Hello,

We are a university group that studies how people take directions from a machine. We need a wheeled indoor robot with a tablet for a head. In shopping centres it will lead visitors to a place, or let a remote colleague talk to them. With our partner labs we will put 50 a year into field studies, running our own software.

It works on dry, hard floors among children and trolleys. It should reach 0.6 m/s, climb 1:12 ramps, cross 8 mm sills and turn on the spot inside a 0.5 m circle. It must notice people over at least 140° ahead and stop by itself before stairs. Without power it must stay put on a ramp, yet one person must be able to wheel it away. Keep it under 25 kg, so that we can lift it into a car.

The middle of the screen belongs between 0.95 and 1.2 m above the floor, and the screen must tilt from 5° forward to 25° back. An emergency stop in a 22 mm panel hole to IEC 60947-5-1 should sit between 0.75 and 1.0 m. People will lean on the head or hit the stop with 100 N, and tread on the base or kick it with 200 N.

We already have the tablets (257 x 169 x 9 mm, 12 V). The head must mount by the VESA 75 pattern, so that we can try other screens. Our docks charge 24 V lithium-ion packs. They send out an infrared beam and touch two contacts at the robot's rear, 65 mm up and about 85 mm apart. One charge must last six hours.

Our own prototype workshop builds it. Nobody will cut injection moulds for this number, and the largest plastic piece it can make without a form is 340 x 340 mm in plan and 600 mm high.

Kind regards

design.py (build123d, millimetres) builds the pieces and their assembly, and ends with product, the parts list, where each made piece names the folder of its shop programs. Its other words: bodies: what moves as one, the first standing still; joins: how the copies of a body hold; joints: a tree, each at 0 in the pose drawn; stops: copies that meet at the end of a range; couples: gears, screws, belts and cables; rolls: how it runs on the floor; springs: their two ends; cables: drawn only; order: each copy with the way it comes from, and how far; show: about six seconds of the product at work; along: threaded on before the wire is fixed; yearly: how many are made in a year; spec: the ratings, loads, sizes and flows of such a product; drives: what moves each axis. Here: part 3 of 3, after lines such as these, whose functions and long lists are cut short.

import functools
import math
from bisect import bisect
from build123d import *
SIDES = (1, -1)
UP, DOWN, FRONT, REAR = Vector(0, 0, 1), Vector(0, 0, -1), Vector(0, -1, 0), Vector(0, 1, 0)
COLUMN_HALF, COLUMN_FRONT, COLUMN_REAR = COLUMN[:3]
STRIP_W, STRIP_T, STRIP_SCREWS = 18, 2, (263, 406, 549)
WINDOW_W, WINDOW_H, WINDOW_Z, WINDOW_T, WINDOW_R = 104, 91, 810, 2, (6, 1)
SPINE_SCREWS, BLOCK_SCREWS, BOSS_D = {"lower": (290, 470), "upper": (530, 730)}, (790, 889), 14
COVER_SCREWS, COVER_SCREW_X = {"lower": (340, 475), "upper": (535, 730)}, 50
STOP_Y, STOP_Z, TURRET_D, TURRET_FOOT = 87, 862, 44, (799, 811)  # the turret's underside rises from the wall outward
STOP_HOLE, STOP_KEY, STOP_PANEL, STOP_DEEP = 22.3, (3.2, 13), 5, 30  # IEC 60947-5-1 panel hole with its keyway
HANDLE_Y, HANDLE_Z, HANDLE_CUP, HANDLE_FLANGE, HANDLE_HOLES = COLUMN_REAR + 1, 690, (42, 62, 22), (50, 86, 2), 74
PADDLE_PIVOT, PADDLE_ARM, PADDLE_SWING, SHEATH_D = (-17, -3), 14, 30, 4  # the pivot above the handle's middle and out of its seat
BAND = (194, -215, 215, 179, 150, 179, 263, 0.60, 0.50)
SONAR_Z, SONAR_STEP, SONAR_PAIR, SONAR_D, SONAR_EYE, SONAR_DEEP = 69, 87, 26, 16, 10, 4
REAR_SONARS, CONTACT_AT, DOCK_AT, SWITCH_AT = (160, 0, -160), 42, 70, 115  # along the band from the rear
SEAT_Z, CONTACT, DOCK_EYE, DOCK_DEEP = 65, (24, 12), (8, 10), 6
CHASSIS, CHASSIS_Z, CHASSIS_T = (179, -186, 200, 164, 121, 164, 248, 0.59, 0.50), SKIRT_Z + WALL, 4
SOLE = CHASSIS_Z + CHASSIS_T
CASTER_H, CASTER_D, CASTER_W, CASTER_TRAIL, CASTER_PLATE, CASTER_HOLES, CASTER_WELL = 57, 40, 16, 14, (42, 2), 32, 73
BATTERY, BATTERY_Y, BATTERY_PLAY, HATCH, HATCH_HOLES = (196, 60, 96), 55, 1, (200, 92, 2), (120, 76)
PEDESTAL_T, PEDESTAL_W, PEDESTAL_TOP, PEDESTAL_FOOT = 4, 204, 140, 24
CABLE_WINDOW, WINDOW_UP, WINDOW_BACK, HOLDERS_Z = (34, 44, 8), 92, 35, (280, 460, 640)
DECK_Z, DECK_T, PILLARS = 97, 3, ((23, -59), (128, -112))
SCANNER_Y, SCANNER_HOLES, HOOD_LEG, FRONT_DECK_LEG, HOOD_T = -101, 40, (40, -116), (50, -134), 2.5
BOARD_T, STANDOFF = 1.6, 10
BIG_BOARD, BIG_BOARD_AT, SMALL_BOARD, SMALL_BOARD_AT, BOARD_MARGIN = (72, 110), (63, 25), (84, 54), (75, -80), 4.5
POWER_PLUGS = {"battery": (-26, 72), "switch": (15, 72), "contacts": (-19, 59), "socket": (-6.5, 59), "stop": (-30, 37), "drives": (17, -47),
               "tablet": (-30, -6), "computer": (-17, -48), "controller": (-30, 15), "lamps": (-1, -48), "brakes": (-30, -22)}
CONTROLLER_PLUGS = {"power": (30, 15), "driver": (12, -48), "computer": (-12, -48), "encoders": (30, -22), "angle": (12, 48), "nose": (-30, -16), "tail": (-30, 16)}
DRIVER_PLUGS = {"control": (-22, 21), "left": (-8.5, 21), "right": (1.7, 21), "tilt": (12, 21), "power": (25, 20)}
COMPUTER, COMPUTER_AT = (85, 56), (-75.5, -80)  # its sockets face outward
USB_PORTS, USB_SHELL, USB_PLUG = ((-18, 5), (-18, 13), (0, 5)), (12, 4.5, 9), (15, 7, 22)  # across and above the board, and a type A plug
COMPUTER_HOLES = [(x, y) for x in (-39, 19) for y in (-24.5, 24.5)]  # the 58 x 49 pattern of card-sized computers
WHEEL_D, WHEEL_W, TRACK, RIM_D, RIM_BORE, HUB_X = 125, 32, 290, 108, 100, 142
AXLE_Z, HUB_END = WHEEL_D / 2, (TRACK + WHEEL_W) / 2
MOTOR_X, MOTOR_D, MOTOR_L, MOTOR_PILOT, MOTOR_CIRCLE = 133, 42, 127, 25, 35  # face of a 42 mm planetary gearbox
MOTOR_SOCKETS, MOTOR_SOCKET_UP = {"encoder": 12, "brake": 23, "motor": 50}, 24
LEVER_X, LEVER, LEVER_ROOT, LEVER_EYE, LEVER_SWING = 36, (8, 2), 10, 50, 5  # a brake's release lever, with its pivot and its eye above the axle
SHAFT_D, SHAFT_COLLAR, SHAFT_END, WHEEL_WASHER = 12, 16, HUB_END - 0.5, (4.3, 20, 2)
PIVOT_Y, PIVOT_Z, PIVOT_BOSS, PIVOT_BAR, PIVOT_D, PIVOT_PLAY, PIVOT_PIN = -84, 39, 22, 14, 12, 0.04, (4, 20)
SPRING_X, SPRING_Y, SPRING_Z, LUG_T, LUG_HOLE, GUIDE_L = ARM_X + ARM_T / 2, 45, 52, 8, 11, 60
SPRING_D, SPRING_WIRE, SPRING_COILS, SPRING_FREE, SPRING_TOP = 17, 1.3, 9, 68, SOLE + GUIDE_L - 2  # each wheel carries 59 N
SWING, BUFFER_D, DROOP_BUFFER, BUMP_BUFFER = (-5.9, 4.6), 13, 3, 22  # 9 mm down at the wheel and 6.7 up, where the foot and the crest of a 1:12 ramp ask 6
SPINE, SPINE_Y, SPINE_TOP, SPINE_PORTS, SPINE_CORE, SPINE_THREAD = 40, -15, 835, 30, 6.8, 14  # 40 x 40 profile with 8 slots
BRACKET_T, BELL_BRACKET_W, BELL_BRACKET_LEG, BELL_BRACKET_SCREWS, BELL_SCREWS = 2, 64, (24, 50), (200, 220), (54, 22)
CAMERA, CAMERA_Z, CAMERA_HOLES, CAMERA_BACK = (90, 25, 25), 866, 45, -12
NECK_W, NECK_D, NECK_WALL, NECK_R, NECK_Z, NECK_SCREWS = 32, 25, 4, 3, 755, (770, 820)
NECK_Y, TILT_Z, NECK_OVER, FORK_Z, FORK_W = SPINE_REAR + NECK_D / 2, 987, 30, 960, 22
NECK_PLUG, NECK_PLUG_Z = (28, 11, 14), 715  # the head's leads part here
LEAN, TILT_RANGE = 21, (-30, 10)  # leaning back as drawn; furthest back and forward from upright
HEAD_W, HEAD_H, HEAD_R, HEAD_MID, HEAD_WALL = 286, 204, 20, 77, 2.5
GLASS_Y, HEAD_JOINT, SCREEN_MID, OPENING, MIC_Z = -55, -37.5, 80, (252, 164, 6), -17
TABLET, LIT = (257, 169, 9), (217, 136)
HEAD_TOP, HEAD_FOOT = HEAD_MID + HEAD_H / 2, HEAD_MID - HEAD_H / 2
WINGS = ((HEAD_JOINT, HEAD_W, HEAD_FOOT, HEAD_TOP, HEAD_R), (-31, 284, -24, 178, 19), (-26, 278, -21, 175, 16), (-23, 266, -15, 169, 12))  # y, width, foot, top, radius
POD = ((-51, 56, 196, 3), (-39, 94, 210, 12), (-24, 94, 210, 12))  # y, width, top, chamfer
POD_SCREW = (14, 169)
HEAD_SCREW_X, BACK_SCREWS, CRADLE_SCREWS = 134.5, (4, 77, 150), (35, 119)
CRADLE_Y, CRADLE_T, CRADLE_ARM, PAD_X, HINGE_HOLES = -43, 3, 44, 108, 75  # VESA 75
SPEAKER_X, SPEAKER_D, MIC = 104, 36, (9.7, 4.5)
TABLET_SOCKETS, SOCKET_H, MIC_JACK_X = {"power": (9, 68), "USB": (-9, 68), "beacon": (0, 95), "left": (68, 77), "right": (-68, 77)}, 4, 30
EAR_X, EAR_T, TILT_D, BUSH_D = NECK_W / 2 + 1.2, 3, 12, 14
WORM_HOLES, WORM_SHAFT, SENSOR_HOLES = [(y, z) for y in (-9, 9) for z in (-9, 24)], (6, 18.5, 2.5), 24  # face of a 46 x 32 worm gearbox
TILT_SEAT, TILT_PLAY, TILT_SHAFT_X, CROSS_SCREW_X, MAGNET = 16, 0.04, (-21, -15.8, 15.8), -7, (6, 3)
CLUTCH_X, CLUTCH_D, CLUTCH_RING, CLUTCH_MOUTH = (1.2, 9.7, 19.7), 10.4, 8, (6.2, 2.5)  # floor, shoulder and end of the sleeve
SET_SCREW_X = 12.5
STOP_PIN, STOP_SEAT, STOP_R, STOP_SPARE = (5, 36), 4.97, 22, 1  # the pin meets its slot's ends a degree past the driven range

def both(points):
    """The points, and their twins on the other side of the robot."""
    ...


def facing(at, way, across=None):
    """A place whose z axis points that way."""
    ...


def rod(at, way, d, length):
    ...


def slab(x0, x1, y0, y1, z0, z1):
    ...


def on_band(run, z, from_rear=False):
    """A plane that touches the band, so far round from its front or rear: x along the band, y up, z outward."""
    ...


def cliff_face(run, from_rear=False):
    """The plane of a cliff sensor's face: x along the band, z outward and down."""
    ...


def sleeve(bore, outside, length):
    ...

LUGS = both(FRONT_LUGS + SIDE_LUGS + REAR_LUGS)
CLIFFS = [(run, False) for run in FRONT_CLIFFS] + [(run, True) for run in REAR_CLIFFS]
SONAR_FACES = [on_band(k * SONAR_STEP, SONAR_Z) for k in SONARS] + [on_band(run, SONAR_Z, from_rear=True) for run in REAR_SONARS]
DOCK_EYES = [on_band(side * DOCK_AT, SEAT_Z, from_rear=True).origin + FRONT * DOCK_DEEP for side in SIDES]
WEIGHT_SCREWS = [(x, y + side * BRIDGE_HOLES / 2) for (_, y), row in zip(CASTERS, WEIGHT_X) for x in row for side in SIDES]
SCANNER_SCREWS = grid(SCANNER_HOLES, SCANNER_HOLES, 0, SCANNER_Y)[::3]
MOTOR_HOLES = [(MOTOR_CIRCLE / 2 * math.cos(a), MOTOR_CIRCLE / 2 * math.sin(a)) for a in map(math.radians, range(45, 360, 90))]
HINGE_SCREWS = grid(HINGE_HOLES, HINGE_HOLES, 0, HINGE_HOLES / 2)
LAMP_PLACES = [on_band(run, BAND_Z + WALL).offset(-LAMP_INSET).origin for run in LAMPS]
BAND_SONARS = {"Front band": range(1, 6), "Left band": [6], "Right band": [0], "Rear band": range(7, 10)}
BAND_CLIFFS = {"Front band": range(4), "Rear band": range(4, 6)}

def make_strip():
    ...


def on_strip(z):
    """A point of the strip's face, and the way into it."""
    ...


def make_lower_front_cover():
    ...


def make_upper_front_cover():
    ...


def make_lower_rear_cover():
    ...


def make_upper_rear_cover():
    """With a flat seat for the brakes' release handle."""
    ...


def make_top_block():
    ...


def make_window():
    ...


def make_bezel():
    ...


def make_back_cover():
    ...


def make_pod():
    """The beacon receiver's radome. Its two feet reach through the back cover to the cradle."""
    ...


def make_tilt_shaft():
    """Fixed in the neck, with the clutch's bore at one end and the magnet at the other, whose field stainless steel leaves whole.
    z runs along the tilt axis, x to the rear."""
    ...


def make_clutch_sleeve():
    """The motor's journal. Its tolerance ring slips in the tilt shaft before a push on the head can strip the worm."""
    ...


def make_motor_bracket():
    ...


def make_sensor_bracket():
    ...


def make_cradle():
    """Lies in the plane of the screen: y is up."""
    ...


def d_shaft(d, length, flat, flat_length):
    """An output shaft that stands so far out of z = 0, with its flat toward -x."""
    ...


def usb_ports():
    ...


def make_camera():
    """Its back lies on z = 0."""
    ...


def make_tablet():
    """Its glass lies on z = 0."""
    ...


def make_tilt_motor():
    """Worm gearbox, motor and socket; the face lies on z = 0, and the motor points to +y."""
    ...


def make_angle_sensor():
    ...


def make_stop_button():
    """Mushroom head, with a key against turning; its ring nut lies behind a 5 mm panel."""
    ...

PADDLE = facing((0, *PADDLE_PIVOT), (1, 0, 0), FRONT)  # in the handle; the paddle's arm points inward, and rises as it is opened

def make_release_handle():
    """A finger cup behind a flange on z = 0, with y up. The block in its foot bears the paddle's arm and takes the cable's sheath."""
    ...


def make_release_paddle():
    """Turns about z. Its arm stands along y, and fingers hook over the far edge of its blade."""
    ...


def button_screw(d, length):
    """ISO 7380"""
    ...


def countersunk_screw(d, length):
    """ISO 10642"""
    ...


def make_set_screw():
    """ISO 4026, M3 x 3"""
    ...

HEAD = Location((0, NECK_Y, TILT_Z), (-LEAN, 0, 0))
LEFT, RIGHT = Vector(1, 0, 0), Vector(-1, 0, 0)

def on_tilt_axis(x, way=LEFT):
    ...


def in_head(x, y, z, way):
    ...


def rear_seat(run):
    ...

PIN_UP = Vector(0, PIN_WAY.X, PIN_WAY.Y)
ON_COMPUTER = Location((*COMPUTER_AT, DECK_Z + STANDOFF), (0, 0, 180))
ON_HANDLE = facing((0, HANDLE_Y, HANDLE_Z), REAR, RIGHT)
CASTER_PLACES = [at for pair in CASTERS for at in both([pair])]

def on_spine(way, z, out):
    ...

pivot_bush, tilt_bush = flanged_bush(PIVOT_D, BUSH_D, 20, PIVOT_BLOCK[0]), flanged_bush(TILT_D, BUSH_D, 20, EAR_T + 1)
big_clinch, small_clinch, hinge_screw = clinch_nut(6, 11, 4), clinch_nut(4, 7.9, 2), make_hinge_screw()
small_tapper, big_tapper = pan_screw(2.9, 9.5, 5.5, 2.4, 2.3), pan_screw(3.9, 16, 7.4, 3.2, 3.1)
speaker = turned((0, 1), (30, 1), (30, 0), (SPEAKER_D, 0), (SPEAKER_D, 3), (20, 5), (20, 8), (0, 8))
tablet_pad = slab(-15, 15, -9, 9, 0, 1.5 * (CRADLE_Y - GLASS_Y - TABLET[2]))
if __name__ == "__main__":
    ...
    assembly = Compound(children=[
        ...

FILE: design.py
        facing((0, CAMERA_BACK, CAMERA_Z), FRONT, LEFT) * make_camera(),  # Camera-1
        *[facing((s * CAMERA_HOLES / 2, CAMERA_BACK + BRACKET_T, CAMERA_Z), REAR) * button_screw(3, 6) for s in SIDES],  # Camera screw
        Location() * make_lower_front_cover(),  # Lower front cover-1
        Location() * make_lower_rear_cover(),  # Lower rear cover-1
        Location() * make_upper_front_cover(),  # Upper front cover-1
        Location() * make_upper_rear_cover(),  # Upper rear cover-1
        ON_HANDLE * make_release_handle(),  # Release handle-1
        ON_HANDLE * PADDLE * make_release_paddle(),  # Release paddle-1
        *[ON_HANDLE * Pos(0, s * HANDLE_HOLES / 2, HANDLE_FLANGE[2]) * small_tapper for s in SIDES],  # Handle screw
        *[facing((x, 3, z), REAR) * small_tapper for heights in COVER_SCREWS.values() for x, z in both([(COVER_SCREW_X, z) for z in heights])],  # Cover screw
        *[on_spine(FRONT, z, 4) * button_screw(4, 30) for heights in SPINE_SCREWS.values() for z in heights],  # Front cover screw
        Location() * make_strip(),  # Strip-1
        *[facing(at, -way) * small_tapper for at, way in map(on_strip, STRIP_SCREWS)],  # Strip screw
        Location() * make_top_block(),  # Top block-1
        Location((0, STOP_Y, STOP_Z)) * make_stop_button(),  # Stop button-1
        facing((0, STOP_Y, STOP_Z - STOP_PANEL), DOWN) * sleeve(22, 28, 5),  # Stop button nut-1
        *[facing((0, NECK_Y + NECK_D / 2 + 4, z), REAR) * button_screw(4, 8) for z in BLOCK_SCREWS],  # Block screw
        facing((0, COLUMN_FRONT + WINDOW_T, WINDOW_Z + WINDOW_H / 2), FRONT, LEFT) * make_window(),  # Window-1
        on_tilt_axis(0) * make_tilt_shaft(),  # Tilt shaft-1
        facing((CROSS_SCREW_X, NECK_Y + NECK_D / 2, TILT_Z), REAR) * button_screw(4, 16),  # Cross screw-1
        on_tilt_axis(0) * make_clutch_sleeve(),  # Clutch sleeve-1
        on_tilt_axis(CLUTCH_X[1], RIGHT) * sleeve(CLUTCH_D - 0.04, TILT_D + 0.04, CLUTCH_RING),  # Tolerance ring-1
        facing((SET_SCREW_X, NECK_Y - WORM_SHAFT[2] - 3, TILT_Z), FRONT) * make_set_screw(),  # Set screw-1
        facing((NECK_W / 2, NECK_Y, TILT_Z + STOP_R), RIGHT) * rod((0, 0, 0), UP, *STOP_PIN),  # Stop pin-1
        on_tilt_axis(TILT_SHAFT_X[0]) * rod((0, 0, 0), UP, *MAGNET),  # Magnet-1
        on_tilt_axis(EAR_X + EAR_T, RIGHT) * d_shaft(WORM_SHAFT[0] - 0.02, *WORM_SHAFT[1:], 16),  # Tilt motor shaft-1
        HEAD * facing((EAR_X + EAR_T, 0, 0), RIGHT, FRONT) * make_tilt_motor(),  # Tilt motor-1
        HEAD * make_motor_bracket(),  # Motor bracket-1
        HEAD * make_sensor_bracket(),  # Sensor bracket-1
        *[in_head(s * EAR_X, 0, 0, (s, 0, 0)) * tilt_bush for s in SIDES],  # Tilt bush
        *[in_head(EAR_X, y, z, RIGHT) * countersunk_screw(3, 8) for y, z in WORM_HOLES],  # Tilt motor screw
        in_head(-EAR_X - EAR_T, 0, 0, RIGHT) * make_angle_sensor(),  # Angle sensor-1
        *[in_head(-EAR_X - EAR_T - 3, s * SENSOR_HOLES / 2, 0, RIGHT) * button_screw(3, 6) for s in SIDES],  # Sensor screw
        *[in_head(x, CRADLE_Y, z, FRONT) * small_clinch for x, z in HINGE_SCREWS],  # Hinge nut
        in_head(0, CRADLE_Y + CRADLE_T, 0, FRONT) * make_cradle(),  # Cradle-1
        *[in_head(x, CRADLE_Y + CRADLE_T + EAR_T, z, REAR) * hinge_screw for x, z in HINGE_SCREWS],  # Hinge screw
        *[in_head(x, CRADLE_Y, z, FRONT) * tablet_pad for x, z in both([(PAD_X, z) for z in CRADLE_SCREWS])],  # Tablet pad
        in_head(0, GLASS_Y, SCREEN_MID, FRONT) * make_tablet(),  # Tablet-1
        HEAD * make_bezel(),  # Bezel-1
        in_head(0, GLASS_Y, MIC_Z, REAR) * rod((0, 0, 0), UP, *MIC),  # Microphone-1
        *[in_head(x, CRADLE_Y + CRADLE_T, z, REAR) * small_tapper for x, z in both([(HEAD_SCREW_X, z) for z in CRADLE_SCREWS])],  # Cradle screw
        HEAD * make_pod(),  # Pod-1
        in_head(0, POD[-1][0] - 2, HEAD_TOP + 14, FRONT) * slab(-8, 8, -10, 10, 0, 4),  # Beacon receiver-1
        *[in_head(x, CRADLE_Y, z, FRONT) * small_tapper for x, z in both([POD_SCREW])],  # Pod screw
        HEAD * make_back_cover(),  # Back cover-1
        *[in_head(s * SPEAKER_X, WINGS[-1][0] - HEAD_WALL, HEAD_MID, FRONT) * speaker for s in SIDES],  # Speaker
        *[in_head(x, HEAD_JOINT + 2.5, z, REAR) * small_tapper for x, z in both([(HEAD_SCREW_X, z) for z in BACK_SCREWS])],  # Back cover screw
    ])


# ---------------------------------------------------------------- the product

RED, SILVER, BLACK, SMOKED = "#d81e26 paint", "#c4c7cb paint", "black plastic", "#101012 plastic"
STEEL, SHEET_ALU, BAR_ALU = "mild steel S235", "aluminium 5052-H32", "aluminium 6061-T6"
GEARMOTOR = "planetary gear motor 42 mm, 24 V 30 W, 3500 rpm, 32:1, 12 mm keyed shaft in ball bearings for 240 N, power-off brake 0.06 N m 3 W with hand release, two-channel encoder"
HANDLE = "flush paddle handle for a Bowden cable, 7 mm stroke, with return spring"
WORM_MOTOR = "worm gear motor 46 x 32, 24 V 4 W, 5 rpm, 2 N m, self-locking"
CASTER = "swivel castor 40 mm with plate, ball race, non-marking, 25 kg"
CONNECTOR = "latching connector, 12 ways, 30 V 2 A, with a clip for slot 8"

MADE = {
    "Bell": ("ABS", RED), "Skirt": ("ABS", RED), "Front deck": ("PA12", RED), "Scanner hood": ("PA12", "black paint"),
    "Front band": ("PA12", SILVER), "Left band": ("PA12", SILVER), "Right band": ("PA12", SILVER), "Rear band": ("PA12", SILVER),
    "Service hatch": ("PA12", RED), "Top block": ("PA12", SILVER),
    "Lower front cover": ("PA12", RED), "Lower rear cover": ("PA12", RED), "Upper front cover": ("PA12", RED), "Upper rear cover": ("PA12", RED),
    "Bezel": ("PA12", RED), "Back cover": ("PA12", RED), "Pod": ("PA12", "#3c3d40 paint"),
    "Strip": ("acrylic", SMOKED), "Window": ("acrylic", SMOKED), "Deck window": ("acrylic", SMOKED),
    "Chassis": (STEEL, "zinc steel"), "Pedestal": (STEEL, "zinc steel"), "Caster bridge": (STEEL, "zinc steel"), "Rear caster bridge": (STEEL, "zinc steel"), "Ballast": (STEEL, "zinc steel"),
    "Battery hatch": (STEEL, "zinc steel"), "Battery strap": (STEEL, "zinc steel"), "Bell bracket": (STEEL, "zinc steel"), "Camera bracket": (STEEL, "zinc steel"),
    "Electronics deck": (SHEET_ALU, "aluminium"), "Cradle": (SHEET_ALU, "aluminium"),
    "Motor bracket": (SHEET_ALU, "black anodised aluminium"), "Sensor bracket": (SHEET_ALU, "black anodised aluminium"),
    "Spine": ("aluminium 6063-T6", "aluminium"), "Neck": ("aluminium 6063-T6", RED),
    "Swing arm": (BAR_ALU, "aluminium"), "Right swing arm": (BAR_ALU, "aluminium"), "Pivot block": (BAR_ALU, "aluminium"), "Wheel hub": (BAR_ALU, "aluminium"),
    "Pivot shaft": ("steel C45", "blackened steel"), "Tilt shaft": ("stainless steel 303", "steel"), "Clutch sleeve": ("steel C45", "blackened steel"),
    "Tyre": ("rubber NR", "grey rubber"), "Spring": ("spring steel", "steel"),
    "Power board": ("FR4", "green plastic"), "Controller board": ("FR4", "green plastic"), "Driver board": ("FR4", "green plastic")}

STANDARD = {
    "ISO7380 M3x6": ["Board screw", "Camera screw", "Sensor screw"], "ISO7380 M3x8": ["Scanner screw"],
    "ISO7380 M4x6": ["Hatch screw", "Strap screw"], "ISO7380 M4x8": ["Caster screw", "Bell screw", "Block screw"],
    "ISO7380 M4x10": ["Deck screw", "Service screw", "Wheel screw"], "ISO7380 M4x12": ["Motor screw"], "ISO7380 M4x16": ["Cross screw"],
    "ISO7380 M4x30": ["Front cover screw"], "ISO7380 M5x12": ["Pivot block screw", "Slot screw"],
    "ISO7380 M6x12": ["Pedestal screw", "Camera bracket screw"], "ISO7380 M6x16": ["Spine screw"],
    "ISO7380 M6x40": ["Top ballast screw"], "ISO7380 M6x45": ["Ballast screw"],
    "ISO7040 M6": ["Guide nut"], "ISO2338 4x8": ["Neck pin"], "ISO2338 5x36": ["Stop pin"], "ISO4026 M3x3": ["Set screw"],
    "ISO10642 M3x8": ["Tilt motor screw"], "ISO7045 M2.5x6": ["Computer screw"], "TAPPING 3.9x16": ["Band screw"],
    "TAPPING 2.9x9.5": ["Leg screw", "Cliff screw", "Cover screw", "Strip screw", "Cradle screw", "Pod screw", "Back cover screw", "Handle screw"],
    "CLINCH M4": ["Bell nut", "Hinge nut"], "CLINCH M6": ["Chassis nut"], "STANDOFF M3x10": ["Standoff"], "STANDOFF M2.5x10": ["Computer standoff"],
    "ISO4035 M8x1": ["Socket nut"], "SWITCH rocker": ["Main switch"], "JACK 5.5x2.1": ["Charge socket"], "LED 5": ["Floor lamp"]}


def unit(name, material, finish, grams=None, *threads):
    return {"bought": name, "material": material, "finish": finish, **({"grams": grams} if grams else {}), **({"threads": list(threads)} if threads else {})}


def thread(d, start, length, male=False, pitch=None):
    """A thread that runs along z from this point."""
    return {"male": male, "d": d, "pitch": pitch or {3: 0.5, 4: 0.7, 5: 0.8, 6: 1}[d], "from": list(start), "to": [*start[:2], start[2] + length]}


UNITS = {
    "Gearmotor": unit(GEARMOTOR, "steel", "steel", 720, *[thread(4, (x, y, 0), -10) for x, y in MOTOR_HOLES]),
    "Gearmotor shaft": unit(GEARMOTOR, "steel", "steel", 52, thread(4, (0, 0, SHAFT_END - MOTOR_X), -10)),
    "Brake lever": unit(GEARMOTOR, "steel", "zinc steel", 6),
    "Release handle": unit(HANDLE, "PA6", BLACK, 26), "Release paddle": unit(HANDLE, "PA6", BLACK, 6),
    "Tilt motor": unit(WORM_MOTOR, "zinc", "dark grey paint", 160, *[thread(3, (-y, z, 0), -7) for y, z in WORM_HOLES]),
    "Tilt motor shaft": unit(WORM_MOTOR, "steel", "steel", 6),
    "Caster plate": unit(CASTER, "steel", "zinc steel", 42), "Caster fork": unit(CASTER, "steel", "zinc steel", 42), "Caster wheel": unit(CASTER, "PA6", "grey plastic", 22),
    "Pivot pin": unit("spring pin ISO 8752 4 x 20", "spring steel", "blackened steel"),
    "Key": unit("parallel key DIN 6885 A 4x4x14", "steel", "steel"),
    "Pivot bush": unit("flanged polymer bush 12 x 14 x 16", "acetal (POM)", "dark grey plastic"),
    "Tilt bush": unit("flanged polymer bush 12 x 14 x 4", "acetal (POM)", "dark grey plastic"),
    "Guide screw": unit("shoulder screw ISO 7379 8 x 60, M6", "steel", "blackened steel", None, thread(6, (0, 0, -GUIDE_L), -11, True)),
    "Hinge screw": unit("hexagon screw ISO 4017 M4 x 8", "steel", "zinc steel", None, thread(4, (0, 0, 0), -8, True)),
    "Spring washer": unit("large washer ISO 7093 M8", "steel", "zinc steel"), "Wheel washer": unit("shaft end washer 4.3 x 20 x 2", "steel", "blackened steel"),
    "Droop buffer": unit("rubber tube 7.7 x 13, cut to 3", "rubber", "black rubber"), "Bump buffer": unit(f"rubber tube 7.7 x 13, cut to {BUMP_BUFFER}", "rubber", "black rubber"),
    "Tolerance ring": unit("tolerance ring 12 x 8, slips at 2.2 N m +-10 %", "spring steel", "steel", 1),
    "Magnet": unit("disc magnet 6 x 3, NdFeB, magnetised across its diameter", "steel", "steel", 0.6),
    "Neck socket": unit(CONNECTOR, "PA6", BLACK, 6), "Neck plug": unit(CONNECTOR, "PA6", BLACK, 4), "USB plug": unit("moulded USB A plug of a lead", "PVC", BLACK, 4),
    "Microphone": unit("electret microphone capsule 9.7 x 4.5, 2 V 0.001 W, with adhesive gasket", "aluminium", BLACK, 1),
    "Grommet": unit("rubber edge trim for 4 mm sheet, cut to length", "rubber", "black rubber"), "Cable holder": unit("cable clip for slot 8, with its tie", "PA6", BLACK, 2),
    "Slot nut": unit("slot nut M5 for slot 8, with spring ball", "steel", "zinc steel", None, thread(5, (0, 0, 2), -6)),
    "Pillar": unit("hexagon spacer M4 x 70, male and female", "steel", "zinc steel", None, thread(4, (0, 0, 0), -6, True), thread(4, (0, 0, DECK_Z - SOLE), -10)),
    "Battery": unit("lithium-ion battery pack 7S6P, 25.2 V 11.5 Ah 290 Wh, with protection board and thermistor", "ABS", "blue plastic", 2400),
    "Battery pad": unit("self-adhesive foam strip 14 x 3", "foam", "black rubber"), "Tablet pad": unit("self-adhesive foam pad 30 x 18 x 4.5", "foam", "black rubber"),
    "Computer": unit("single-board computer 85 x 56, 5 V 7 W, with heat sink", "FR4", "green plastic", 65),
    "Laser scanner": unit("laser scanner 50 x 50 x 70, 240 degrees, USB, 5 V 2.5 W", "PC", BLACK, 160, *[thread(3, (x, y - SCANNER_Y, 0), 7) for x, y in SCANNER_SCREWS]),
    "Sonar": unit("ultrasonic range sensor module, two 16 mm transducers, I2C, 5 V 0.1 W", "PC", BLACK, 9),
    "Cliff sensor": unit("infrared cliff sensor, ranging 40 to 300 mm, signal up to 3 V, supply 5 V 0.05 W", "PC", BLACK, 3),
    "Dock receiver": unit("infrared receiver module, 5 V 0.01 W", "PC", BLACK, 3),
    "Camera": unit("USB depth camera 90 x 25 x 25, 5 V 2 W", "aluminium", "dark grey paint", 72, *[thread(3, (side * CAMERA_HOLES / 2, 0, 0), 6) for side in SIDES]),
    "Angle sensor": unit("absolute magnetic angle sensor, 12 bit, analogue output, flanged, 3.3 V 0.03 W", "PC", BLACK, 4),
    "Tablet": unit("panel tablet 10.1 inch with front camera, USB, microphone input and speaker outputs, 12 V 12 W", "glass", "#0c0d10 plastic", 560),
    "Beacon receiver": unit("Bluetooth beacon receiver module with antenna, USB, 5 V 0.1 W", "FR4", "blue plastic", 3),
    "Speaker": unit("loudspeaker 36 mm, 8 ohm 2 W, with adhesive gasket", "ABS", BLACK, 16),
    "Charging contact": unit("sprung charging contact 30 V 5 A in a snap-in insulator", "PC", "brass", 8),
    "Stop button": unit("latching emergency stop button 22 mm, 2 NC, 24 V 2 A", "PC", "red plastic", 28, thread(22, (0, 0, 0), -14, True, 1.5)),
    "Stop button nut": unit("ring nut M22 x 1.5 of the stop button", "PA6", BLACK, 2, thread(22, (0, 0, 0), 5, False, 1.5))}

PIECES = {name: {"folder": name.lower().replace(" ", "_"), "material": material, "finish": finish} for name, (material, finish) in MADE.items()}
PIECES |= {name: {"bought": size} for size, names in STANDARD.items() for name in names} | UNITS
PIECES["Strip screw"]["finish"], PIECES["Floor lamp"]["finish"] = "blackened steel", "#2050ff plastic"


def each(name, last, first=1):
    return [f"{name}-{k}" for k in range(first, last + 1)]


def share(name, count, k):
    """The copies of a piece that belong to the kth of its like sets."""
    return each(name, count * k, count * (k - 1) + 1)


def put(copies, way, travel=30):
    return {"put": [copies] if isinstance(copies, str) else copies, "from": [round(v, 4) for v in way], "travel": travel}


def first(copy):
    return {"put": [copy]}


def joined(copies, to, how):
    return [[copy, to, how] for copy in copies]


def head_way(way):
    return Vector(way).rotate(Axis.X, -LEAN)


ARMS, BRIDGES = ("Swing arm-1", "Right swing arm-1"), ("Caster bridge-1", "Rear caster bridge-1")


def drive_steps(k, out):
    """One arm with its motor and wheel, built on the bench."""
    return [
        {"group": f"wheel {k}", "steps": [first(f"Wheel hub-{k}"), {"put": [f"Tyre-{k}"], "in_place": "poured"}]},  # pressed and cured on the hub
        {"group": f"pivot {k}", "steps": [first(f"Pivot block-{k}"), put(f"Pivot bush-{k}", -out, 20)]},
        {"group": f"drive {k}", "steps": [
            first(ARMS[k - 1]), put([f"Gearmotor-{k}", f"Gearmotor shaft-{k}", f"Brake lever-{k}"], -out, 60), put(share("Motor screw", 4, k), out, 15),
            put(f"Key-{k}", UP.cross(out), 10), put(f"@wheel {k}", out, 40), put(f"Wheel washer-{k}", out, 10), put(f"Wheel screw-{k}", out, 15)]}]


def caster_steps(k):
    casters = [put([f"Caster {part}-{n}" for part in ("plate", "fork", "wheel")], DOWN, 20) for n in (2 * k - 1, 2 * k)]
    return [{"group": f"casters {k}", "steps": [first(BRIDGES[k - 1]), *casters, put(share("Caster screw", 8, k), DOWN, CASTER_H + 10)]}]


def band_steps(name, *fittings):
    sonars = [put(f"Sonar-{k + 1}", -SONAR_FACES[k].z_dir, 15) for k in BAND_SONARS[name]]
    cliffs = [put(copies, -cliff_face(*CLIFFS[k]).z_dir, 12) for k in BAND_CLIFFS.get(name, ()) for copies in (f"Cliff sensor-{k + 1}", share("Cliff screw", 2, k + 1))]
    return [{"group": name.lower(), "steps": [first(f"{name}-1"), *cliffs, *sonars, *fittings]}]


def rear_way(run):
    return on_band(run, SEAT_Z, from_rear=True).z_dir


ORDER = [
    *drive_steps(1, LEFT), *drive_steps(2, RIGHT), *caster_steps(1), *caster_steps(2),
    {"group": "axle", "steps": [
        first("Pivot shaft-1"), put("@drive 1", LEFT, 40), put("@drive 2", RIGHT, 40), put(each("Pivot pin", 2), -PIN_UP, 25), put("@pivot 1", LEFT, 20), put("@pivot 2", RIGHT, 20)]},
    {"group": "mast", "steps": [
        first("Pedestal-1"), put(each("Standoff", 8), DOWN, 12), put("Spine-1", UP), put(each("Spine screw", 4), DOWN, 20),
        put("Grommet-1", UP, 10), put("Grommet-2", FRONT, 10), *[put(f"Cable holder-{k}", UP, SPINE_TOP + 10 - z) for k, z in enumerate(HOLDERS_Z, 1)],
        put(["Neck socket-1", "Neck plug-1"], UP, SPINE_TOP + 20 - NECK_PLUG_Z)]},
    {"group": "scanner deck", "steps": [first("Front deck-1"), put("Deck window-1", UP, 5)]},
    {"group": "electronics", "steps": [
        first("Electronics deck-1"), put(each("Standoff", 12, 9) + each("Computer standoff", 4), DOWN, 12), put("Laser scanner-1", UP), put(each("Scanner screw", 2), DOWN, 10),
        put(["Driver board-1", "Computer-1"], UP, 75), put(each("Board screw", 12, 9) + each("Computer screw", 4), UP, 75),
        put("Scanner hood-1", UP, 75), put("@scanner deck", UP, 75), put(each("Leg screw", 4), DOWN, 12)]},
    *band_steps("Front band", *[{"put": [lamp], "path": [[0, 0, 9], [round(-at.X * 0.1), 30, 0], [0, 90, 0]]} for lamp, at in zip(each("Floor lamp", 3), LAMP_PLACES)]),
    *band_steps("Left band"), *band_steps("Right band"),
    *band_steps("Rear band", *[put(f"Charging contact-{k}", rear_way(side * CONTACT_AT), 15) for k, side in enumerate(SIDES, 1)], put(each("Dock receiver", 2), FRONT, 15),
                put("Main switch-1", rear_way(SWITCH_AT), 20), put("Charge socket-1", rear_way(-SWITCH_AT), 20), put("Socket nut-1", -rear_way(-SWITCH_AT), 12)),
    # Bell brackets and neck take their slot nuts loosely on the bench, slide down the spine to their stops, and are then tightened.
    *[{"group": f"bell bracket {k}", "steps": [
        first(f"Bell bracket-{k}"), put(share("Bell nut", 2, k), DOWN, 5), put(share("Slot screw", 2, k), LEFT * side, 15), put(share("Slot nut", 2, k), RIGHT * side, 12)]}
      for k, side in enumerate(SIDES, 1)],
    {"group": "neck", "steps": [first("Neck-1"), put("Neck pin-1", FRONT, 10), put(share("Slot screw", 2, 3), REAR, 35), put(share("Slot nut", 2, 3), FRONT, 12)]},
    {"group": "block", "steps": [first("Top block-1"), put("Stop button-1", UP, 50), {"put": ["Stop button nut-1"], "path": [[0, 0, -26], [0, -STOP_Y, 0], [0, 0, -90]]}]},
    {"group": "release", "steps": [first("Upper rear cover-1"), put(["Release handle-1", "Release paddle-1"], REAR), put(each("Handle screw", 2), REAR, 12)]},
    {"group": "clutch", "steps": [first("Clutch sleeve-1"), put("Tolerance ring-1", RIGHT, 15)]},
    {"group": "tilt pin", "steps": [first("Tilt shaft-1"), put("Magnet-1", RIGHT, 5), put("@clutch", LEFT, 20)]},
    {"group": "tilt drive", "steps": [
        first("Motor bracket-1"), put(["Tilt motor-1", "Tilt motor shaft-1"], LEFT, 25),
        put(each("Tilt motor screw", 4), RIGHT, 10), put("Tilt bush-1", RIGHT, 20), put("@tilt pin", RIGHT, 25), put("Set screw-1", FRONT, 10)]},
    {"group": "tilt sensor", "steps": [
        first("Sensor bracket-1"), put("Tilt bush-2", LEFT, 10), put("Angle sensor-1", RIGHT, 10), put(each("Sensor screw", 2), RIGHT, 10)]},
    {"group": "cradle", "steps": [first("Cradle-1"), put(each("Hinge nut", 4), head_way(FRONT), 5)]},
    {"group": "strap", "steps": [first("Battery strap-1"), put("Battery pad-1", DOWN, 100)]},
    {"group": "pod", "steps": [first("Pod-1"), put("Beacon receiver-1", head_way(DOWN), 45)]},
    {"group": "screen", "steps": [first("Bezel-1"), put("Microphone-1", head_way(REAR)), put("Tablet-1", head_way(REAR))]},
    {"group": "head back", "steps": [first("Back cover-1"), put(each("Speaker", 2), head_way(FRONT), 20)]},
    first("Chassis-1"), put(each("Chassis nut", 4), DOWN, 5),
    put(each("Ballast", 3), UP, 20), put(["@casters 1", "@casters 2"], UP, 80), put(each("Ballast screw", len(WEIGHT_SCREWS)), DOWN, 50),
    put("Ballast-4", UP, 20), put(each("Top ballast screw", 2), UP, 45),
    put(each("Droop buffer", 2), UP, 20), put("@axle", UP, 130), put(each("Pivot block screw", 4), DOWN, 15),
    put(each("Spring", 2), UP, 80), put(each("Bump buffer", 2), UP, 80), put(each("Spring washer", 2), UP, 60), put(each("Guide screw", 2), UP, 120), put(each("Guide nut", 2), DOWN, 10),
    put("@strap", UP, 110), put(each("Strap screw", 2), UP, 100), put("@mast", UP, 120), put(each("Pedestal screw", 4), UP, 15),
    put(each("Pillar", 6), UP, 10), put("@electronics", UP, 60), put(each("Deck screw", 4), UP, 80), put(each("USB plug", 3), RIGHT, 12),
    put(["Power board-1", "Controller board-1"], UP), put(each("Board screw", 8), UP),
    put("@front band", FRONT, 120), put("@rear band", REAR, 120), put("@left band", LEFT, 120), put("@right band", RIGHT, 120),
    put("Skirt-1", DOWN, 50), put(each("Band screw", len(LUGS)), DOWN, 20),
    put(["@bell bracket 1", "@bell bracket 2"], UP, SPINE_TOP - PEDESTAL_TOP + 10),
    put("Bell-1", UP, SPINE_TOP), put(each("Bell screw", 4), UP, 12), put("@neck", UP, SPINE_TOP - NECK_Z + 10),
    put("Camera bracket-1", UP), put(each("Camera bracket screw", 2), UP, 15), put("Camera-1", FRONT), put(each("Camera screw", 2), REAR, 10),
    put("Upper front cover-1", FRONT, 60), put("Lower front cover-1", FRONT, 90), put(each("Front cover screw", 4), FRONT, 70),
    put("Strip-1", FRONT), *[put(f"Strip screw-{k}", -on_strip(z)[1], 12) for k, z in enumerate(STRIP_SCREWS, 1)],
    # The stop button's lead and the release cable are tied down the spine before the rear covers close it.
    put("@block", UP, 270), put(each("Block screw", 2), REAR, 40), put("Window-1", FRONT, 10),
    put("@release", REAR, 70), put("Lower rear cover-1", REAR, 120), put(each("Cover screw", 8), REAR, 70),
    put("Stop pin-1", RIGHT, 40), put("@tilt drive", LEFT, 45), put("Cross screw-1", REAR, 20), put("@tilt sensor", RIGHT),
    # The hinge screws come in from the side, between bracket and tilt motor, and then go forward into their holes.
    put("@cradle", head_way(FRONT)),
    *[{"put": share("Hinge screw", 2, k), "path": [[round(v, 4) for v in head_way(REAR) * 10], [side * 120, 0, 0]]} for k, side in enumerate(SIDES, 1)], put(each("Tablet pad", 4), head_way(FRONT)),
    put("@pod", head_way(REAR)), put(each("Pod screw", 2), head_way(FRONT), 12), put("@screen", head_way(FRONT), 40), put(each("Cradle screw", 4), head_way(REAR), 12),
    put("@head back", head_way(REAR), 80), put(each("Back cover screw", 6), head_way(REAR), 25),
    put("Battery-1", DOWN, 110), put("Battery hatch-1", DOWN), put(each("Hatch screw", 4), DOWN, 25), put("Service hatch-1", UP, 110), put(each("Service screw", 2), UP, 70)]

BODIES = {"base": [], "arms": ["Pivot shaft-1", *ARMS, *each("Pivot pin", 2), *each("Gearmotor", 2), *each("Motor screw", 8)]}
JOINTS = [{"name": "suspension", "type": "hinge", "on": "base", "moves": "arms", "at": [0, PIVOT_Y, PIVOT_Z], "axis": [1, 0, 0], "range": list(SWING), "holds_by": "load"}]
BODIES["paddle"] = ["Release paddle-1"]
JOINTS += [{"name": "brake release", "type": "hinge", "on": "base", "moves": "paddle", "at": list((ON_HANDLE * PADDLE).position), "axis": list(RIGHT),
            "range": [0, PADDLE_SWING], "holds_by": "hand"}]
JOINS, SPRINGS = [], []
COUPLES = [{"follows": "left brake", "drive": "brake release", "ratio": LEVER_SWING / PADDLE_SWING, "cable": True},
           {"follows": "right brake", "drive": "left brake", "ratio": 1, "cable": True}]
STOPS = [{"joint": "brake release", "at": at, "between": ["Release paddle-1", "Release handle-1"]} for at in (0, PADDLE_SWING)]
for k, (side, hand, arm) in enumerate(zip(SIDES, ("left", "right"), ARMS), 1):
    BODIES[f"{hand} wheel"] = [f"{name}-{k}" for name in ("Gearmotor shaft", "Key", "Wheel hub", "Tyre", "Wheel washer", "Wheel screw")]
    JOINTS += [{"name": f"{hand} wheel", "type": "hinge", "on": "arms", "moves": f"{hand} wheel", "at": [side * TRACK / 2, 0, AXLE_Z], "axis": [1, 0, 0]}]
    BODIES[f"{hand} lever"] = [f"Brake lever-{k}"]
    JOINTS += [{"name": f"{hand} brake", "type": "hinge", "on": "arms", "moves": f"{hand} lever", "at": [side * LEVER_X, 0, AXLE_Z + LEVER_ROOT], "axis": [0, -side, 0],
                "range": [0, LEVER_SWING]}]
    STOPS += [{"joint": "suspension", "at": at, "between": [arm, f"{buffer}-{k}"]} for at, buffer in zip(SWING, ("Droop buffer", "Bump buffer"))]
    SPRINGS += [{"copy": f"Spring-{k}", "from": ["base", [side * SPRING_X, SPRING_Y, SPRING_TOP]], "to": ["arms", [side * SPRING_X, SPRING_Y, SPRING_Z]]}]
    JOINS += [[f"Pivot bush-{k}", f"Pivot block-{k}", "press"], *joined([arm, "Pivot shaft-1"], f"Pivot pin-{k}", "press")]
    JOINS += [[f"Tyre-{k}", f"Wheel hub-{k}", "overmould"], *joined([f"Droop buffer-{k}", f"Bump buffer-{k}"], f"Guide screw-{k}", "press")]
    JOINS += joined(share("Bell nut", 2, k), f"Bell bracket-{k}", "press")
CORNERS = [f"{end} {hand}" for end in ("front", "rear") for hand in ("left", "right")]
for k, ((x, y), corner) in enumerate(zip(CASTER_PLACES, CORNERS), 1):
    BODIES |= {f"{corner} fork": [f"Caster fork-{k}"], f"{corner} caster": [f"Caster wheel-{k}"]}
    JOINTS += [{"name": f"{corner} swivel", "type": "hinge", "on": "base", "moves": f"{corner} fork", "at": [x, y, CASTER_H - 7], "axis": [0, 0, 1]},
               {"name": f"{corner} caster", "type": "hinge", "on": f"{corner} fork", "moves": f"{corner} caster", "at": [x, y + CASTER_TRAIL, CASTER_D / 2], "axis": [1, 0, 0]}]
BODIES["head"] = [copy for name, count in {
    "Motor bracket": 1, "Sensor bracket": 1, "Tilt motor": 1, "Tilt bush": 2, "Tilt motor screw": 4, "Angle sensor": 1, "Sensor screw": 2, "Hinge nut": 4, "Cradle": 1,
    "Hinge screw": 4, "Tablet pad": 4, "Tablet": 1, "Bezel": 1, "Microphone": 1, "Cradle screw": 4, "Pod": 1, "Beacon receiver": 1, "Pod screw": 2, "Back cover": 1, "Speaker": 2,
    "Back cover screw": 6}.items() for copy in each(name, count)]
JOINTS += [{"name": "tilt", "type": "hinge", "on": "base", "moves": "head", "at": [0, NECK_Y, TILT_Z], "axis": [1, 0, 0], "range": [LEAN + end for end in TILT_RANGE]}]
# The screws of motors, wheels, pivots, casters and tilt shaft go in with thread-locker, which is listed as no join
JOINS += [
    *joined(each("Chassis nut", 4), "Chassis-1", "press"), *joined(each("Standoff", 8), "Pedestal-1", "press"),
    *joined(each("Standoff", 12, 9) + each("Computer standoff", 4), "Electronics deck-1", "press"),
    *joined(each("Hinge nut", 4), "Cradle-1", "press"), ["Tilt bush-1", "Motor bracket-1", "press"], ["Tilt bush-2", "Sensor bracket-1", "press"],
    *[[f"Sonar-{k + 1}", f"{name}-1", "glue"] for name, sonars in BAND_SONARS.items() for k in sonars], *joined(each("Floor lamp", 3), "Front band-1", "glue"),
    *joined(each("Charging contact", 2) + ["Main switch-1"], "Rear band-1", "snap"), *joined(each("Dock receiver", 2), "Rear band-1", "glue"),
    ["Deck window-1", "Front deck-1", "glue"], ["Window-1", "Top block-1", "glue"], ["Microphone-1", "Bezel-1", "glue"], *joined(each("USB plug", 3), "Computer-1", "press"),
    ["Battery pad-1", "Battery strap-1", "glue"], *joined(each("Tablet pad", 4), "Cradle-1", "glue"), *joined(each("Speaker", 2), "Back cover-1", "glue"),
    ["Beacon receiver-1", "Pod-1", "glue"], ["Magnet-1", "Tilt shaft-1", "glue"], *joined(["Stop pin-1", "Neck pin-1"], "Neck-1", "press"),
    *joined(each("Cable holder", 3) + ["Neck socket-1"], "Spine-1", "clamp"),
    *joined(["Clutch sleeve-1", "Tilt shaft-1"], "Tolerance ring-1", "press")]  # the ring's waves press, and slip under overload; it is drawn smooth


def lead(d, *corners, bend=3.5):
    """A cable from corner to corner, bent at so many diameters. A corner lies on the base unless a body's name stands before it."""
    corners = [(c[0], Vector(c[1])) if isinstance(c, tuple) and isinstance(c[0], str) else ("base", Vector(c)) for c in corners]
    ways = [(b[1] - a[1]).normalized() for a, b in zip(corners, corners[1:])]
    through = [(*corners[0], ways[0])]
    for (body, at), before, after in zip(corners[1:], ways, ways[1:]):
        reach = bend * d * math.tan(math.radians(before.get_angle(after)) / 2) + 1
        through += [(body, at - before * reach, before), (body, at + after * reach, after)]
    through.append((*corners[-1], ways[-1]))
    return {"d": d, "finish": "black rubber", "through": [[body, [round(v, 1) for v in at], [round(v, 3) for v in way]] for body, at, way in through]}


def socket(centre, plugs, floor):
    """The way out of a board's socket: straight up to some height."""
    def rise(name, to):
        x, y = centre[0] + plugs[name][0], centre[1] + plugs[name][1]
        return [(x, y, floor + BOARD_T), (x, y, to)]
    return rise


def on_head(*corners):
    return [("head", (HEAD * Pos(c)).position) for c in corners]


def to_motor(side, name, z):
    """Down into a gear motor's socket. The last bend gives with the suspension."""
    return [("arms", (side * MOTOR_SOCKETS[name], 0, height)) for height in (z, AXLE_Z + MOTOR_SOCKET_UP)]


def to_rear_band(run, deep, room, z):
    """Down from some height, and into the back of a fitting in the rear band."""
    back, bend = (rear_seat(run) * Pos(0, 0, -by) for by in (deep, deep + room))
    return [bend.position + UP * (z - SEAT_Z), bend.position, back.position]


def to_header(x, top, low):
    """Down behind the scanner's hood, and under it to the computer's header."""
    y = COMPUTER_AT[1] - COMPUTER_HOLES[-1][1]
    return [(x, -62, top), (x, -62, low), (x, y, low), (x, y, DECK_Z + STANDOFF + 10)]


def from_usb(k, reach, z):
    """Out of a plug in the computer, and up."""
    end = (ON_COMPUTER * usb_ports()[k] * Pos(0, 0, USB_PLUG[2])).position
    return [end, end + RIGHT * reach, end + RIGHT * reach + UP * (z - end.Z)]


def to_tablet(name):
    x, z = TABLET_SOCKETS[name]
    return (x, GLASS_Y + TABLET[2] + SOCKET_H, z)


def head_lead(d, x, below, above):
    """Two lengths: behind the spine to the neck's connector; and on through the neck and out of its fork, with a loop for the tilt."""
    return [lead(d, *below, (x, NECK_Y, NECK_PLUG_Z - NECK_PLUG[2])),
            lead(d, (x, NECK_Y, NECK_PLUG_Z + NECK_PLUG[2]), (x, NECK_Y, FORK_Z + 4), *on_head((x, -30, -10), (x, -30, 25), *above))]


def loom(way_in, sockets):
    """One lead from the controller that loops from socket to socket along the band."""
    def rise(plane, along):
        at = plane.origin + plane.x_dir * along
        return [at, Vector(at.X, at.Y, LOOM_Z)]
    return [lead(3, *way_in, *rise(sockets[0], -2)[::-1]), *[lead(2.5, *rise(a, 2), *rise(b, -2)[::-1]) for a, b in zip(sockets, sockets[1:])]]


power = socket(BIG_BOARD_AT, POWER_PLUGS, PEDESTAL_TOP - PEDESTAL_T + STANDOFF)
controller = socket((-BIG_BOARD_AT[0], BIG_BOARD_AT[1]), CONTROLLER_PLUGS, PEDESTAL_TOP - PEDESTAL_T + STANDOFF)
driver = socket(SMALL_BOARD_AT, DRIVER_PLUGS, DECK_Z + STANDOFF)
LOOM_Z, SHEATH_X = 89, 119
LEVER_EYES = [(f"{hand} lever", (side * LEVER_X, 0, AXLE_Z + LEVER_EYE)) for hand, side in zip(("left", "right"), SIDES)]
PADDLE_EYE = (ON_HANDLE * PADDLE * Pos(0, PADDLE_ARM)).position
# The top of each sensor's socket; x runs toward the robot's left
SENSOR_SOCKETS = [Plane(face.from_local_coords((0, 3, -SONAR_DEEP - 16.5)), x_dir=face.x_dir * math.copysign(1, -face.origin.Y)) for face in SONAR_FACES]
SENSOR_SOCKETS += [Plane(face.from_local_coords((0, 5, -10)), x_dir=face.x_dir * math.copysign(1, -face.origin.Y)) for face in (cliff_face(*at) for at in CLIFFS)]
SENSOR_SOCKETS += [Plane(at + FRONT * (DOCK_EYE[1] + 4) + UP * 2, x_dir=LEFT) for at in DOCK_EYES]
NOSE, TAIL = (sorted((at for at in SENSOR_SOCKETS if at.origin.Y * end > 0), key=lambda at: at.origin.X) for end in (-1, 1))

# Rails
#   24 V, 10 A: the battery (21 to 29.4 V), through the fuse and the main switch. Contacts and socket charge it, each through its own diode.
#   24 V drives, 6.1 A: through the relay, a shunt and a soft-start transistor to the driver board.
#   24 V stop loop, 0.3 A: through the stop button to the relay's coil and both brakes. Its second contact turns the transistor off.
#     Opening the loop clears a latch: the drives stay dead and the brakes on until someone confirms on the screen.
#     So does a timer on the power board, 33 ms after the controller's last heartbeat: if it hangs, dies or loses its lead, the brakes come on.
#   12 V, 3 A: a converter on the power board, for the tablet (1 A) and the floor lamps (20 mA).
#   5 V, 3 A: a converter on the power board, for the computer with scanner and camera (2.3 A) and the controller with its sensors (0.4 A).
# Loads and inputs
#   Left and right gear motor (2.9 A at peak) and tilt motor (0.3 A): one 3.6 A bridge each on the driver board, by its own lead.
#   Brakes: a 60 V MOSFET on the power board, one lead each; the release handle lifts them with no power at all. Encoders and angle sensor: inputs of the controller, one lead each.
#   Sonars (I2C at 5 V, through a level shifter), cliff sensors and dock receivers: inputs of the controller, by a nose and a tail loom.
#   An inertial sensor on the controller board measures the slope.
#   The controller's lead from the power board brings the pack's voltage and temperature, the voltage on contacts and socket, the stop loop,
#     the voltage behind relay and transistor, which shows either one stuck, and the drives' current, by which it feels a bump.
#   It backs on to its dock with the beam between the two receivers, and the rear sonars and cliff sensors watching.
#   Scanner, camera, tablet: USB to the computer. Speakers, microphone and beacon receiver: the tablet. There is no fan.
# The crimp housings on the leads' ends are not drawn, nor the 100 mm that the release cable has to spare for taking off its cover
CABLES = [
    lead(4.5, (0, 47, CHASSIS_Z + BATTERY[2]), (0, 47, 205), *power("battery", 205)[::-1]),
    lead(4, *power("switch", 178), *to_rear_band(SWITCH_AT, 17.1, 17, 160)),
    *[lead(2.5, *power("contacts", z), (s * 42, 125, z), *to_rear_band(s * CONTACT_AT, 9, 11, 115)) for s, z in zip(SIDES, (171, 175))],
    lead(3, *power("socket", 182), (-60, 115, 182), *to_rear_band(-SWITCH_AT, 13, 21, 150)),
    lead(3.5, *power("stop", 192), (0, 36, 214), (0, 18.5, 255), (0, 18.5, NECK_PLUG_Z - 62), (20, 34, NECK_PLUG_Z - 25), (24, 40, STOP_Z - 70),
         (9, 48, STOP_Z - STOP_DEEP + 4), (6, STOP_Y - 9.2, STOP_Z - STOP_DEEP + 4)),
    # The release cable's wire ends in the right brake's lever and its sheath bears on the left one, so that both lift alike, with some 10 N at the paddle.
    lead(1.5, *LEVER_EYES[::-1]),
    lead(SHEATH_D, LEVER_EYES[0], (SHEATH_X, 0, AXLE_Z + LEVER_EYE), (SHEATH_X, 0, 190), (22, 46, 200), (22, 46, 300), (0, PADDLE_EYE.Y, 400), ("paddle", PADDLE_EYE), bend=7),
    lead(4, *power("drives", 168), *driver("power", 168)[::-1]),
    lead(3, *power("computer", 176), (28, -62, 176), *to_header(-45, 176, 131)),
    lead(4, *power("controller", 168), *controller("power", 168)[::-1]),
    lead(2, *power("lamps", 160), (130, -48, 152), (130, -125, 115), (45, -180, 100), (45, -184, 62), LAMP_PLACES[2] + UP * 5),
    *[lead(1.5, a + UP * 4, a + UP * 11, b + UP * 11, b + UP * 4) for a, b in zip(LAMP_PLACES, LAMP_PLACES[1:])],
    lead(2, LAMP_PLACES[0] + UP * 5, (-45, -180, 62), (-45, -178, 104), (43, -176, 104), (127, -124, 118), (127, -48, 155), *power("lamps", 163)[::-1]),
    lead(4, *controller("driver", 166), (-30, -54, 166), *driver("control", 166)[::-1]),
    lead(2.5, *controller("computer", 165), *to_header(-82, 165, 130)),
    *[lead(3, *driver(hand, z), (48, -71, z), (s * 5, -68, z), (s * 5, -68, 105), (s * 5, -30, 105), *to_motor(s, "motor", 105))
      for hand, s, z in (("left", 1, 130), ("right", -1, 136))],
    *[lead(2.5, *power("brakes", z), (s * 9, 21, z), (s * 9, 21, 122), *to_motor(s, "brake", 104)) for s, z in zip(SIDES, (162, 174))],
    *[lead(2.5, *controller("encoders", z), (s * 3.5, 21, z), (s * 3.5, 21, 122), *to_motor(s, "encoder", 104)) for s, z in zip(SIDES, (166, 162))],
    *head_lead(3, 9, [*power("tablet", 184), (9, NECK_Y, 184)], [(9, -20, 68), to_tablet("power")]),
    *head_lead(3, 4.5, [*driver("tilt", 184), (48, 0, 184), (36, 30, 190), (10, 30, 205), (4.5, NECK_Y, 240)],
               [(4.5, -12, 60), (6, -6, 84), (EAR_X + EAR_T + 12.5, 3, 84), (EAR_X + EAR_T + 12.5, 3, 66)]),
    *head_lead(2.5, -4.5, [*controller("angle", 200), (-4.5, 30, 205), (-4.5, NECK_Y, 240)], [(-4.5, -5, 75), (-26, -3, 75), (-26, 0, 8.5)]),
    *head_lead(3, -9, [*from_usb(1, 13, 143), (-105, -35, 183), (-36, 30, 187), (-12, 26, 205), (-9, NECK_Y, 240)], [(-9, -20, 68), to_tablet("USB")]),
    lead(3.5, *from_usb(0, 20, 140), (-112, -20, 177), (-35, 20, 179), (0, 13, 182), (0, 13, NECK_PLUG_Z - 55), (-28, 13, NECK_PLUG_Z - 20),
         (-28, 16, CAMERA_Z - 50), (-37, 16, CAMERA_Z), (-37, CAMERA_BACK, CAMERA_Z)),
    lead(3, *from_usb(2, 13, 136), (-25, -90, 136)),
    *loom([*controller("nose", 163), (-138, -10, 160), (-168, -55, 135)], NOSE),
    *loom([*controller("tail", 163), (-120, 80, 155)], TAIL),
    *[lead(2, *on_head(to_tablet(hand), (s * 68, -32, HEAD_MID), (s * (SPEAKER_X - 10), -32, HEAD_MID))) for hand, s in (("left", 1), ("right", -1))],
    lead(2, *on_head(to_tablet("beacon"), (0, -32, 95), (0, -32, 165), (0, -29, HEAD_TOP + 4))),
    lead(1.5, *on_head((0, GLASS_Y + MIC[1], MIC_Z), (0, CRADLE_Y + 1, MIC_Z), *[(MIC_JACK_X, GLASS_Y + TABLET[2] / 2, z) for z in (MIC_Z, SCREEN_MID - TABLET[1] / 2 + 2)]))]

product = {
    "name": "Guide and telepresence robot with a tablet head",
    "yearly": 50,
    "pieces": PIECES, "bodies": BODIES, "joins": JOINS, "joints": JOINTS, "stops": STOPS, "couples": COUPLES, "springs": SPRINGS, "order": ORDER,
    # A wheel: 30 W at 3500 rpm is 0.082 N m; through 32:1 at 80 % that is 2.1 N m and 109 rpm, or 0.72 m/s. The peak takes 2.8 A.
    # Its brake holds 1.9 N m, where a 1:12 ramp asks 0.6. The tyres bound a stop: at a friction of 0.4 they give 40 N, which with 30 ms of delay
    # is 170 mm from full speed, inside the reach of every front cliff sensor. It reverses at 0.3 m/s at most.
    # The controller holds it to 0.6 m/s, and to 0.4 where the floor falls by more than 2 degrees.
    "drives": [*[{"joint": f"{hand} wheel", "by": [f"Gearmotor-{k}", f"Gearmotor shaft-{k}"], "rated": 2.1, "peak": 3.8, "speed": 656, "brake": True} for k, hand in ((1, "left"), (2, "right"))],
               {"joint": "tilt", "by": ["Tilt motor-1", "Tilt motor shaft-1"], "rated": 2, "peak": 2.2, "speed": 30}],  # the clutch slips before the worm gear's own peak of 2.5
    "rolls": {"along": list(FRONT), "wheels": [["left wheel", "Tyre-1"], ["right wheel", "Tyre-2"], *[[f"{corner} caster", f"Caster wheel-{k}"] for k, corner in enumerate(CORNERS, 1)]]},
    "cables": CABLES,
    "show": [{"light": True, "seconds": 0.3}, {"move": {"roll": 350}, "seconds": 1.5}, {"move": {"tilt": 26}, "seconds": 1.2}, {"move": {"tilt": -9}, "seconds": 1.4},
             {"move": {"roll": 700, "tilt": 0}, "seconds": 1.6}],
    "spec": {"grams": 20000, "size": [2 * BAND[0], BAND[2] - BAND[1], None], "volts": 24, "watts": 46, "run_hours": 6, "mates": [["Cradle-1", "VESA 75"]],
             # A hand leans on the head or strikes the stop button; a foot treads on the bell or kicks the band.
             "loads": [{"on": copy, "newtons": newtons, "way": list(way)} for copy, newtons, way in (
                 ("Bezel-1", 100, DOWN), ("Stop button-1", 100, DOWN), ("Bell-1", 200, DOWN), ("Front band-1", 200, REAR))]}}
